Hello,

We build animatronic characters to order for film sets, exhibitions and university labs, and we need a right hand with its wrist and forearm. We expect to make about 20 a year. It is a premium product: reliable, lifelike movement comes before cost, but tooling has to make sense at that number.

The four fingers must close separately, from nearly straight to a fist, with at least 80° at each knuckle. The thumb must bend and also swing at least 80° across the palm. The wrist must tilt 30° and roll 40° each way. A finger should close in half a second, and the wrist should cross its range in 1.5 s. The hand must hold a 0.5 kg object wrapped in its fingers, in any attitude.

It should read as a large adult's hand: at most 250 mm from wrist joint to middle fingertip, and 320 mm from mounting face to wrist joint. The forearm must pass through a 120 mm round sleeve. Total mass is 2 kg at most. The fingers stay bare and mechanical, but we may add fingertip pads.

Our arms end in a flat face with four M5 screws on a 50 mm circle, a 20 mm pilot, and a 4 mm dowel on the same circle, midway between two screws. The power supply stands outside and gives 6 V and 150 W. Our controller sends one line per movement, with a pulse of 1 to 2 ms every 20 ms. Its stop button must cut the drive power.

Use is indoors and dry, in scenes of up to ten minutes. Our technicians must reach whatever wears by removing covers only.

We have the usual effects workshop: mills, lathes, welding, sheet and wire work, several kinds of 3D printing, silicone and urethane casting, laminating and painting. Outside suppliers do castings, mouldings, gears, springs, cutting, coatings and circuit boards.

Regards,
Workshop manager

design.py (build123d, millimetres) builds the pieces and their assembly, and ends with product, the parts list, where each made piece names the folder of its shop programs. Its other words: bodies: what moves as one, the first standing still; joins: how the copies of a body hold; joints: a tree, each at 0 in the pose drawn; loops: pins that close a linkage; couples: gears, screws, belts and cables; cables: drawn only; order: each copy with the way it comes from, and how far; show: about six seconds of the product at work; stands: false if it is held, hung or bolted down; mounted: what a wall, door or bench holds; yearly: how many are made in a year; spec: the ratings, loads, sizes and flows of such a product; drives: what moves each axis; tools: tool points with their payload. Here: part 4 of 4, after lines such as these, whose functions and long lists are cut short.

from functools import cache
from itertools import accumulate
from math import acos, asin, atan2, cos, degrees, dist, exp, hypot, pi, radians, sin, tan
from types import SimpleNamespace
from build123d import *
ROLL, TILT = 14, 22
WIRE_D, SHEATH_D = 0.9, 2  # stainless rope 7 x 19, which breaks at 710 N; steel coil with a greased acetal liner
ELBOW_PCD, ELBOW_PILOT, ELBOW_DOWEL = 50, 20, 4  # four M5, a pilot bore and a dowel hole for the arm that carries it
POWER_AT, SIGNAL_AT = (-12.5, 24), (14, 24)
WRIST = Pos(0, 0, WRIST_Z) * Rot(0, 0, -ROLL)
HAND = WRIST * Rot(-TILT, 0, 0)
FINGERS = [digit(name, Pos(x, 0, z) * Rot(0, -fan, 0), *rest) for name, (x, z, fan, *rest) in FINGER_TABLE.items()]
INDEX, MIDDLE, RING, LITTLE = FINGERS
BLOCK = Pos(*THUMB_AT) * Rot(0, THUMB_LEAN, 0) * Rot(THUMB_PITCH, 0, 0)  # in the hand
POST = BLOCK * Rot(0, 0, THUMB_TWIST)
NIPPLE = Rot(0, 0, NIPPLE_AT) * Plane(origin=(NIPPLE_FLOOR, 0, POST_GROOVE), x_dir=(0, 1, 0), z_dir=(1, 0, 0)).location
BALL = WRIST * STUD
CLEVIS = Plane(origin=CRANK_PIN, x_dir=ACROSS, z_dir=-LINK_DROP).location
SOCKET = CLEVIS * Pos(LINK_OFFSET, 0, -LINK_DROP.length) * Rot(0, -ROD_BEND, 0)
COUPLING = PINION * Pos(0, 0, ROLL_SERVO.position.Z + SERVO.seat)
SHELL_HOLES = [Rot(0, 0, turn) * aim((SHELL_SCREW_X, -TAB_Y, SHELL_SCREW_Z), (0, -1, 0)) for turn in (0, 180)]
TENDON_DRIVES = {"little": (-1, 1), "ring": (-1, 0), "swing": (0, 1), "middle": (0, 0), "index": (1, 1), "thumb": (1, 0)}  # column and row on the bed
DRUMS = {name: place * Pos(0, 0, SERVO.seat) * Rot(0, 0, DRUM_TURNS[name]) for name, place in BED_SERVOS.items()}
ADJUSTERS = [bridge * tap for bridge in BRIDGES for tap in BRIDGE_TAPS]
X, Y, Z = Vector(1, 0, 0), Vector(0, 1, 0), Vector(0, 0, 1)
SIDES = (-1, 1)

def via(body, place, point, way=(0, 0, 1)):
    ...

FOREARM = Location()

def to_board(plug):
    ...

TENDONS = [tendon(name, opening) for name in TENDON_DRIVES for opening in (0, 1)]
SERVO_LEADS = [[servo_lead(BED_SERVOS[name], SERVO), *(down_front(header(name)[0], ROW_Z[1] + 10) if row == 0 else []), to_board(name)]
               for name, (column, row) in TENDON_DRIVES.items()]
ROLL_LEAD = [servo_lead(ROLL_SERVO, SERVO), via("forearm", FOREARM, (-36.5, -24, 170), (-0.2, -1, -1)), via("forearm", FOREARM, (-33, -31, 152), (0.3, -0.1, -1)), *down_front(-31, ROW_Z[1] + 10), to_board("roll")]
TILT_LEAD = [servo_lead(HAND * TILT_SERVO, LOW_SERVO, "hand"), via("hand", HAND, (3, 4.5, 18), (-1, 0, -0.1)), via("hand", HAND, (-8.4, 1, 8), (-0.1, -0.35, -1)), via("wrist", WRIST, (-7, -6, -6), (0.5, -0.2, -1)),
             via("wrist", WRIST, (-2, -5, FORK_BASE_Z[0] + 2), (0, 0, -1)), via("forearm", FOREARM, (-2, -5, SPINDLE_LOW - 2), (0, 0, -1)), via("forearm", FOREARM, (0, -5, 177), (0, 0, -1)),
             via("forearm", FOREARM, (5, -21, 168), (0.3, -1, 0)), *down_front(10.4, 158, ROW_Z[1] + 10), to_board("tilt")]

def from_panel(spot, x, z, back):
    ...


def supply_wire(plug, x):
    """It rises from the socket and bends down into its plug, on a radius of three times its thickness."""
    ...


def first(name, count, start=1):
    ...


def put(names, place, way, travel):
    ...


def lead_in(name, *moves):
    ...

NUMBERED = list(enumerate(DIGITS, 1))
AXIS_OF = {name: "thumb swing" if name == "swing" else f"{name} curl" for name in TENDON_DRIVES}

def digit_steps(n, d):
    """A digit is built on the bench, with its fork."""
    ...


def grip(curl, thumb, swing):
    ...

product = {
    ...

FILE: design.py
    # Supply: one rail, from a supply outside that gives 6 V and limits itself to 30 A, by the power socket (two bridged pins a pole), two 2.5 mm2 silicone wires and an XT60 plug to the board. All eight servos stalled draw 24.5 A.
    # There the rail passes a 35 A relay, and each of the eight branches a resettable fuse, which holds 1.6 A and trips from 2.8 A, and a keyed, latching Micro-Fit header of 5 A a pin.
    # Servo-1 to -6 (little, ring, thumb swing, middle, index, thumb curl), Servo-7 (wrist roll) and the tilt servo hold their own driver and angle sensor; a lead of three 0.5 mm2 cores gives each 6 V, ground and pulse.
    # The peaks under "drives" are the servos' own. In use all eight are limited to two thirds of that: a wire then pulls 235 N, a third of its breaking load, and the wrist's link carries 116 N.
    # Blocked for 3 s, as in a grip, a servo folds back to its steady torque: 2.5 W in its winding, and still more than the payload asks of a finger.
    # The tilt servo folds back likewise, to 1.3 A and 2.9 W, and still holds hand and payload. Should a servo stay at its stall of 3 or 3.5 A, its fuse trips.
    # The eight pulses and their ground come from the controller outside, by the signal socket and a ten-core ribbon. The tenth core returns the relay's coil through the latching stop button at the controller:
    # with that pressed, the plug pulled or the supply reversed, the relay drops and the rail is dead.
    # Each of the six wires is one length, with a sleeve at its middle in the digit's hub (or a nipple in the thumb's post) and one at each end in its drum; it is listed as two halves
    "cables": [
        *({"d": WIRE_D, "finish": "stainless steel", "through": wire} for wire, _ in TENDONS),
        *({"d": SHEATH_D, "finish": "#55575a plastic", "through": sheath} for _, sheath in TENDONS),
        *({"d": 2.5, "finish": "#d4541e plastic", "through": lead} for lead in (*SERVO_LEADS, ROLL_LEAD, TILT_LEAD)),
        {"d": 3.2, "finish": "red plastic", "through": supply_wire("plus", 3.9)},
        {"d": 3.2, "finish": "black plastic", "through": supply_wire("minus", -3.9)},
        {"d": 1, "finish": "grey plastic", "through": [from_panel(SIGNAL_AT, 0, 0, 13), via("forearm", FOREARM, (14, 3, 41), -Y), via("forearm", FOREARM, (-0.4, -28, 41), -Y), to_board("signal")]},
    ],
    # Axles, shoulder screws, set screws, the clevis pin, the ball stud and the screws in splines and horn go in with medium threadlocker. The digits' pivots are greased.
    # An undersize slave pin lines up each eye and the pressed pin drives it out, while a shim fills the slot's play. Every dowel pin is a light press, with retaining compound on the end that enters last.
    # The thumb is strung on the bench, in its block. All wires are run and swaged, and shut in their drums by the keepers, before palm, cover and shells go on; these come off again with the wires in place.
    # Each adjuster is turned out until its sheath just meets the seat's floor, and locked from the back with a 5.5 spanner.
    "order": [
        *(step for n, d in NUMBERED[:4] for step in digit_steps(n, d)),
        {"group": "thumb root", "steps": [{"put": ["Thumb fork-1"]}, put("Swing nipple-1", HAND * POST * NIPPLE, Z, 8)]},
        *digit_steps(*NUMBERED[4]),
        {"group": "thumb in its block", "steps": [{"put": ["Thumb block-1"]}, put("Post bush-1", HAND * BLOCK, -Z, 15), put("@thumb", HAND * POST, Z, 25), put("Post circlip-1", HAND * POST, -Z, 10)]},
        {"group": "tilt drive", "steps": [{"put": ["Servo cradle-1"]}, put(["Tilt servo-1", "Tilt servo output-1"], HAND, X, 30), put(first("Tilt servo screw", 4), HAND, X, 30), put("Crank-1", HAND, -X, 10), put(first("Crank screw", 2), HAND, -X, 10)]},
        *({"group": f"{f.name} mount", "steps": [{"put": [f"Knuckle mount-{n}"]}, put(f"Ferrule-{n}", f.knuckle, -Z, 6)]} for n, f in NUMBERED[:4]),
        {"group": "skeleton", "steps": [
            {"put": ["Spine-1"]}, put(first("Spine dowel", 8), HAND, -Y, 10), put("Wrist yoke-1", HAND, -Y, 10), put("Yoke grommet-1", HAND, Z, 15), put("@tilt drive", HAND, -Y, 20), put(first("Spine screw", 4), HAND, Y, 15),
            put("@thumb in its block", HAND, -Y, 30), put(first("Spine screw", 2, 5), HAND, Y, 15), *(put(f"@{f.name}", HAND, -Y, 30) for f in FINGERS), *(put(f"@{f.name} mount", HAND, -Y, 20) for f in FINGERS),
            put(first("Mount screw", 4), HAND, Y, 20)]},
        {"group": "link", "steps": [{"put": ["Link rod-1"]}, put("Clevis-1", CLEVIS, Z, 10), put(["Ball socket-1", "Ball stud-1"], SOCKET, -Z, 10)]},
        {"group": "palm", "steps": [{"put": ["Palm-1"]}, put("Palm insert-1", HAND, Y, 10)]},
        {"group": "panel", "steps": [
            {"put": ["Socket panel-1"]}, put(["Power socket-1", "Signal socket-1"], FOREARM, -Y, 20), put(["Power socket nut-1", "Signal socket nut-1"], FOREARM, Y, 15)]},
        *({"group": f"{name} drum", "steps": [{"put": [f"Drum-{n}"]}, *(put(f"Drum sleeve-{2 * n - k}", DRUMS[name], X, 8) for k in (1, 0)), put(f"Drum keeper-{n}", DRUMS[name], X, 20)]} for n, name in enumerate(TENDON_DRIVES, 1)),
        *({"group": f"bridge {row + 1}", "steps": [{"put": [f"Bridge-{row + 1}"]}, *(put(f"{piece}-{n + 1}", ADJUSTERS[n], Z, 12) for n in range(6 * row, 6 * row + 6) for piece in ("Adjuster nut", "Adjuster"))]} for row in (0, 1)),
        {"group": "bed", "steps": [
            {"put": ["Servo bed-1"]}, put(first("Frame dowel", 2), FOREARM, Z, 10), *(put([f"Servo-{n}", f"Servo output-{n}"], FOREARM, Y, 55) for n in range(1, 7)), put(first("Servo screw", 24), FOREARM, Y, 25),
            *(put(f"@{name} drum", FOREARM, Y, 15) for name in TENDON_DRIVES), put(first("Spline washer", 6), FOREARM, Y, 10), put(first("Spline screw", 6), FOREARM, Y, 20),
            put("@bridge 1", FOREARM, Y, 20), put("@bridge 2", FOREARM, Y, 20), put(first("Bridge screw", 4), FOREARM, Y, 20),
            *(put(f"{piece}-{n}", place, Z, 4) for n, place in enumerate(ADJUSTERS, 1) for piece in ("Take-up spring", "Sheath collar"))]},
        {"group": "roll servo", "steps": [{"put": ["Servo-7", "Servo output-7"]}, put("Coupling-1", FOREARM, Z, 10), put("Spline washer-7", FOREARM, Z, 15), put("Spline screw-7", FOREARM, Z, 20)]},
        {"group": "roll drive", "steps": [
            {"put": ["Bulkhead-1"]}, *(put([f"Roll bearing outer ring-{n}", f"Roll bearing inner ring-{n}"], FOREARM, Z, 20) for n in (1, 2)), put("Retainer-1", FOREARM, Z, 10), put(first("Retainer screw", 4), FOREARM, Z, 10),
            put("Pinion bush-1", FOREARM, Z, 15), put("Pinion-1", FOREARM, Z, 40), put("Spindle-1", FOREARM, Z, 35), put("Spindle circlip-1", FOREARM, -Z, 20), put("Cable liner-1", FOREARM, Z, 45), put("Frame dowel-3", FOREARM, Z, 15),
            put(first("Standoff", 4), FOREARM, -Z, 30), put("@roll servo", FOREARM, -Z, 30), put(first("Servo screw", 4, 25), FOREARM, -Z, 35), put("Coupling pin-1", COUPLING, X, 45)]},
        {"group": "wrist fork", "steps": [{"put": ["Wrist fork-1"]}, put("Roll stop pin-1", WRIST, -Z, 15), *(put(f"Tilt stop pin-{n}", WRIST, way * X, 15) for n, way in enumerate(SIDES, 1))]},
        {"put": ["Elbow plate-1"]}, put("Power board-1", FOREARM, Z, 10), put(first("Board screw", 4), FOREARM, Z, 10), put("@panel", FOREARM, Y, 60), put(first("Panel screw", 2), FOREARM, Y, 35),
        put("@bed", FOREARM, Z, 70), put(first("Bed screw", 4), FOREARM, -Z, 15), put("@roll drive", FOREARM, Z, 75), put(first("Bed screw", 4, 5), FOREARM, Z, 40),
        put("@wrist fork", WRIST, Z, 20), put(first("Fork screw", 4), WRIST, Z, 40), put("Collar-1", WRIST, Z, 40), put("Collar screw-1", WRIST, -Y, 30), put("@skeleton", HAND, Z, 30),
        *(put(names, WRIST, way * X, 25) for n, way in enumerate(SIDES, 1) for names in ([f"Wrist bearing outer ring-{n}", f"Wrist bearing inner ring-{n}"], f"Wrist axle-{n}")),
        put("@link", BALL, Z, 40), lead_in("Clevis pin-1", (HAND, X, 7), (HAND, -Y, 20)),
        put("@palm", HAND, -Y, 70), put(first("Palm screw", 2), HAND, -Y, 15), put("Back cover-1", HAND, Y, 30), put(["Cover screw-1", "Long cover screw-1"], HAND, Y, 20),
        put("Left shell-1", FOREARM, -X, 70), put("Right shell-1", FOREARM, X, 70),
        *(put(f"Shell screw-{n}", hole, Z, 20) for n, hole in enumerate(SHELL_HOLES, 1)), *(put(f"Shell foot screw-{n}", FOREARM, way * X, 15) for n, way in enumerate(SIDES, 1)),
    ],
    "show": [
        {"move": {"little curl": 65, "ring curl": 72, "wrist tilt": TILT}, "seconds": 0.9},
        {"move": {**grip(70, 20, -55), "wrist tilt": TILT + 25}, "seconds": 1.1},
        {"move": {"wrist roll": ROLL + 40}, "seconds": 1},
        {"move": {"wrist roll": ROLL - 40, "index curl": -INDEX.curl, "wrist tilt": TILT - 10, "thumb curl": 45}, "seconds": 1.4},
        {"move": {**{axis: 0 for axis in AXIS_OF.values()}, "wrist roll": 0, "wrist tilt": 0}, "seconds": 1.4},
    ],
    "stands": False,
    "mounted": ["Elbow plate-1"],
    "spec": {"grams": 1500, "volts": 6, "watts": 150, "mates": [["Elbow plate-1", f"PCD {ELBOW_PCD}"]]},
}
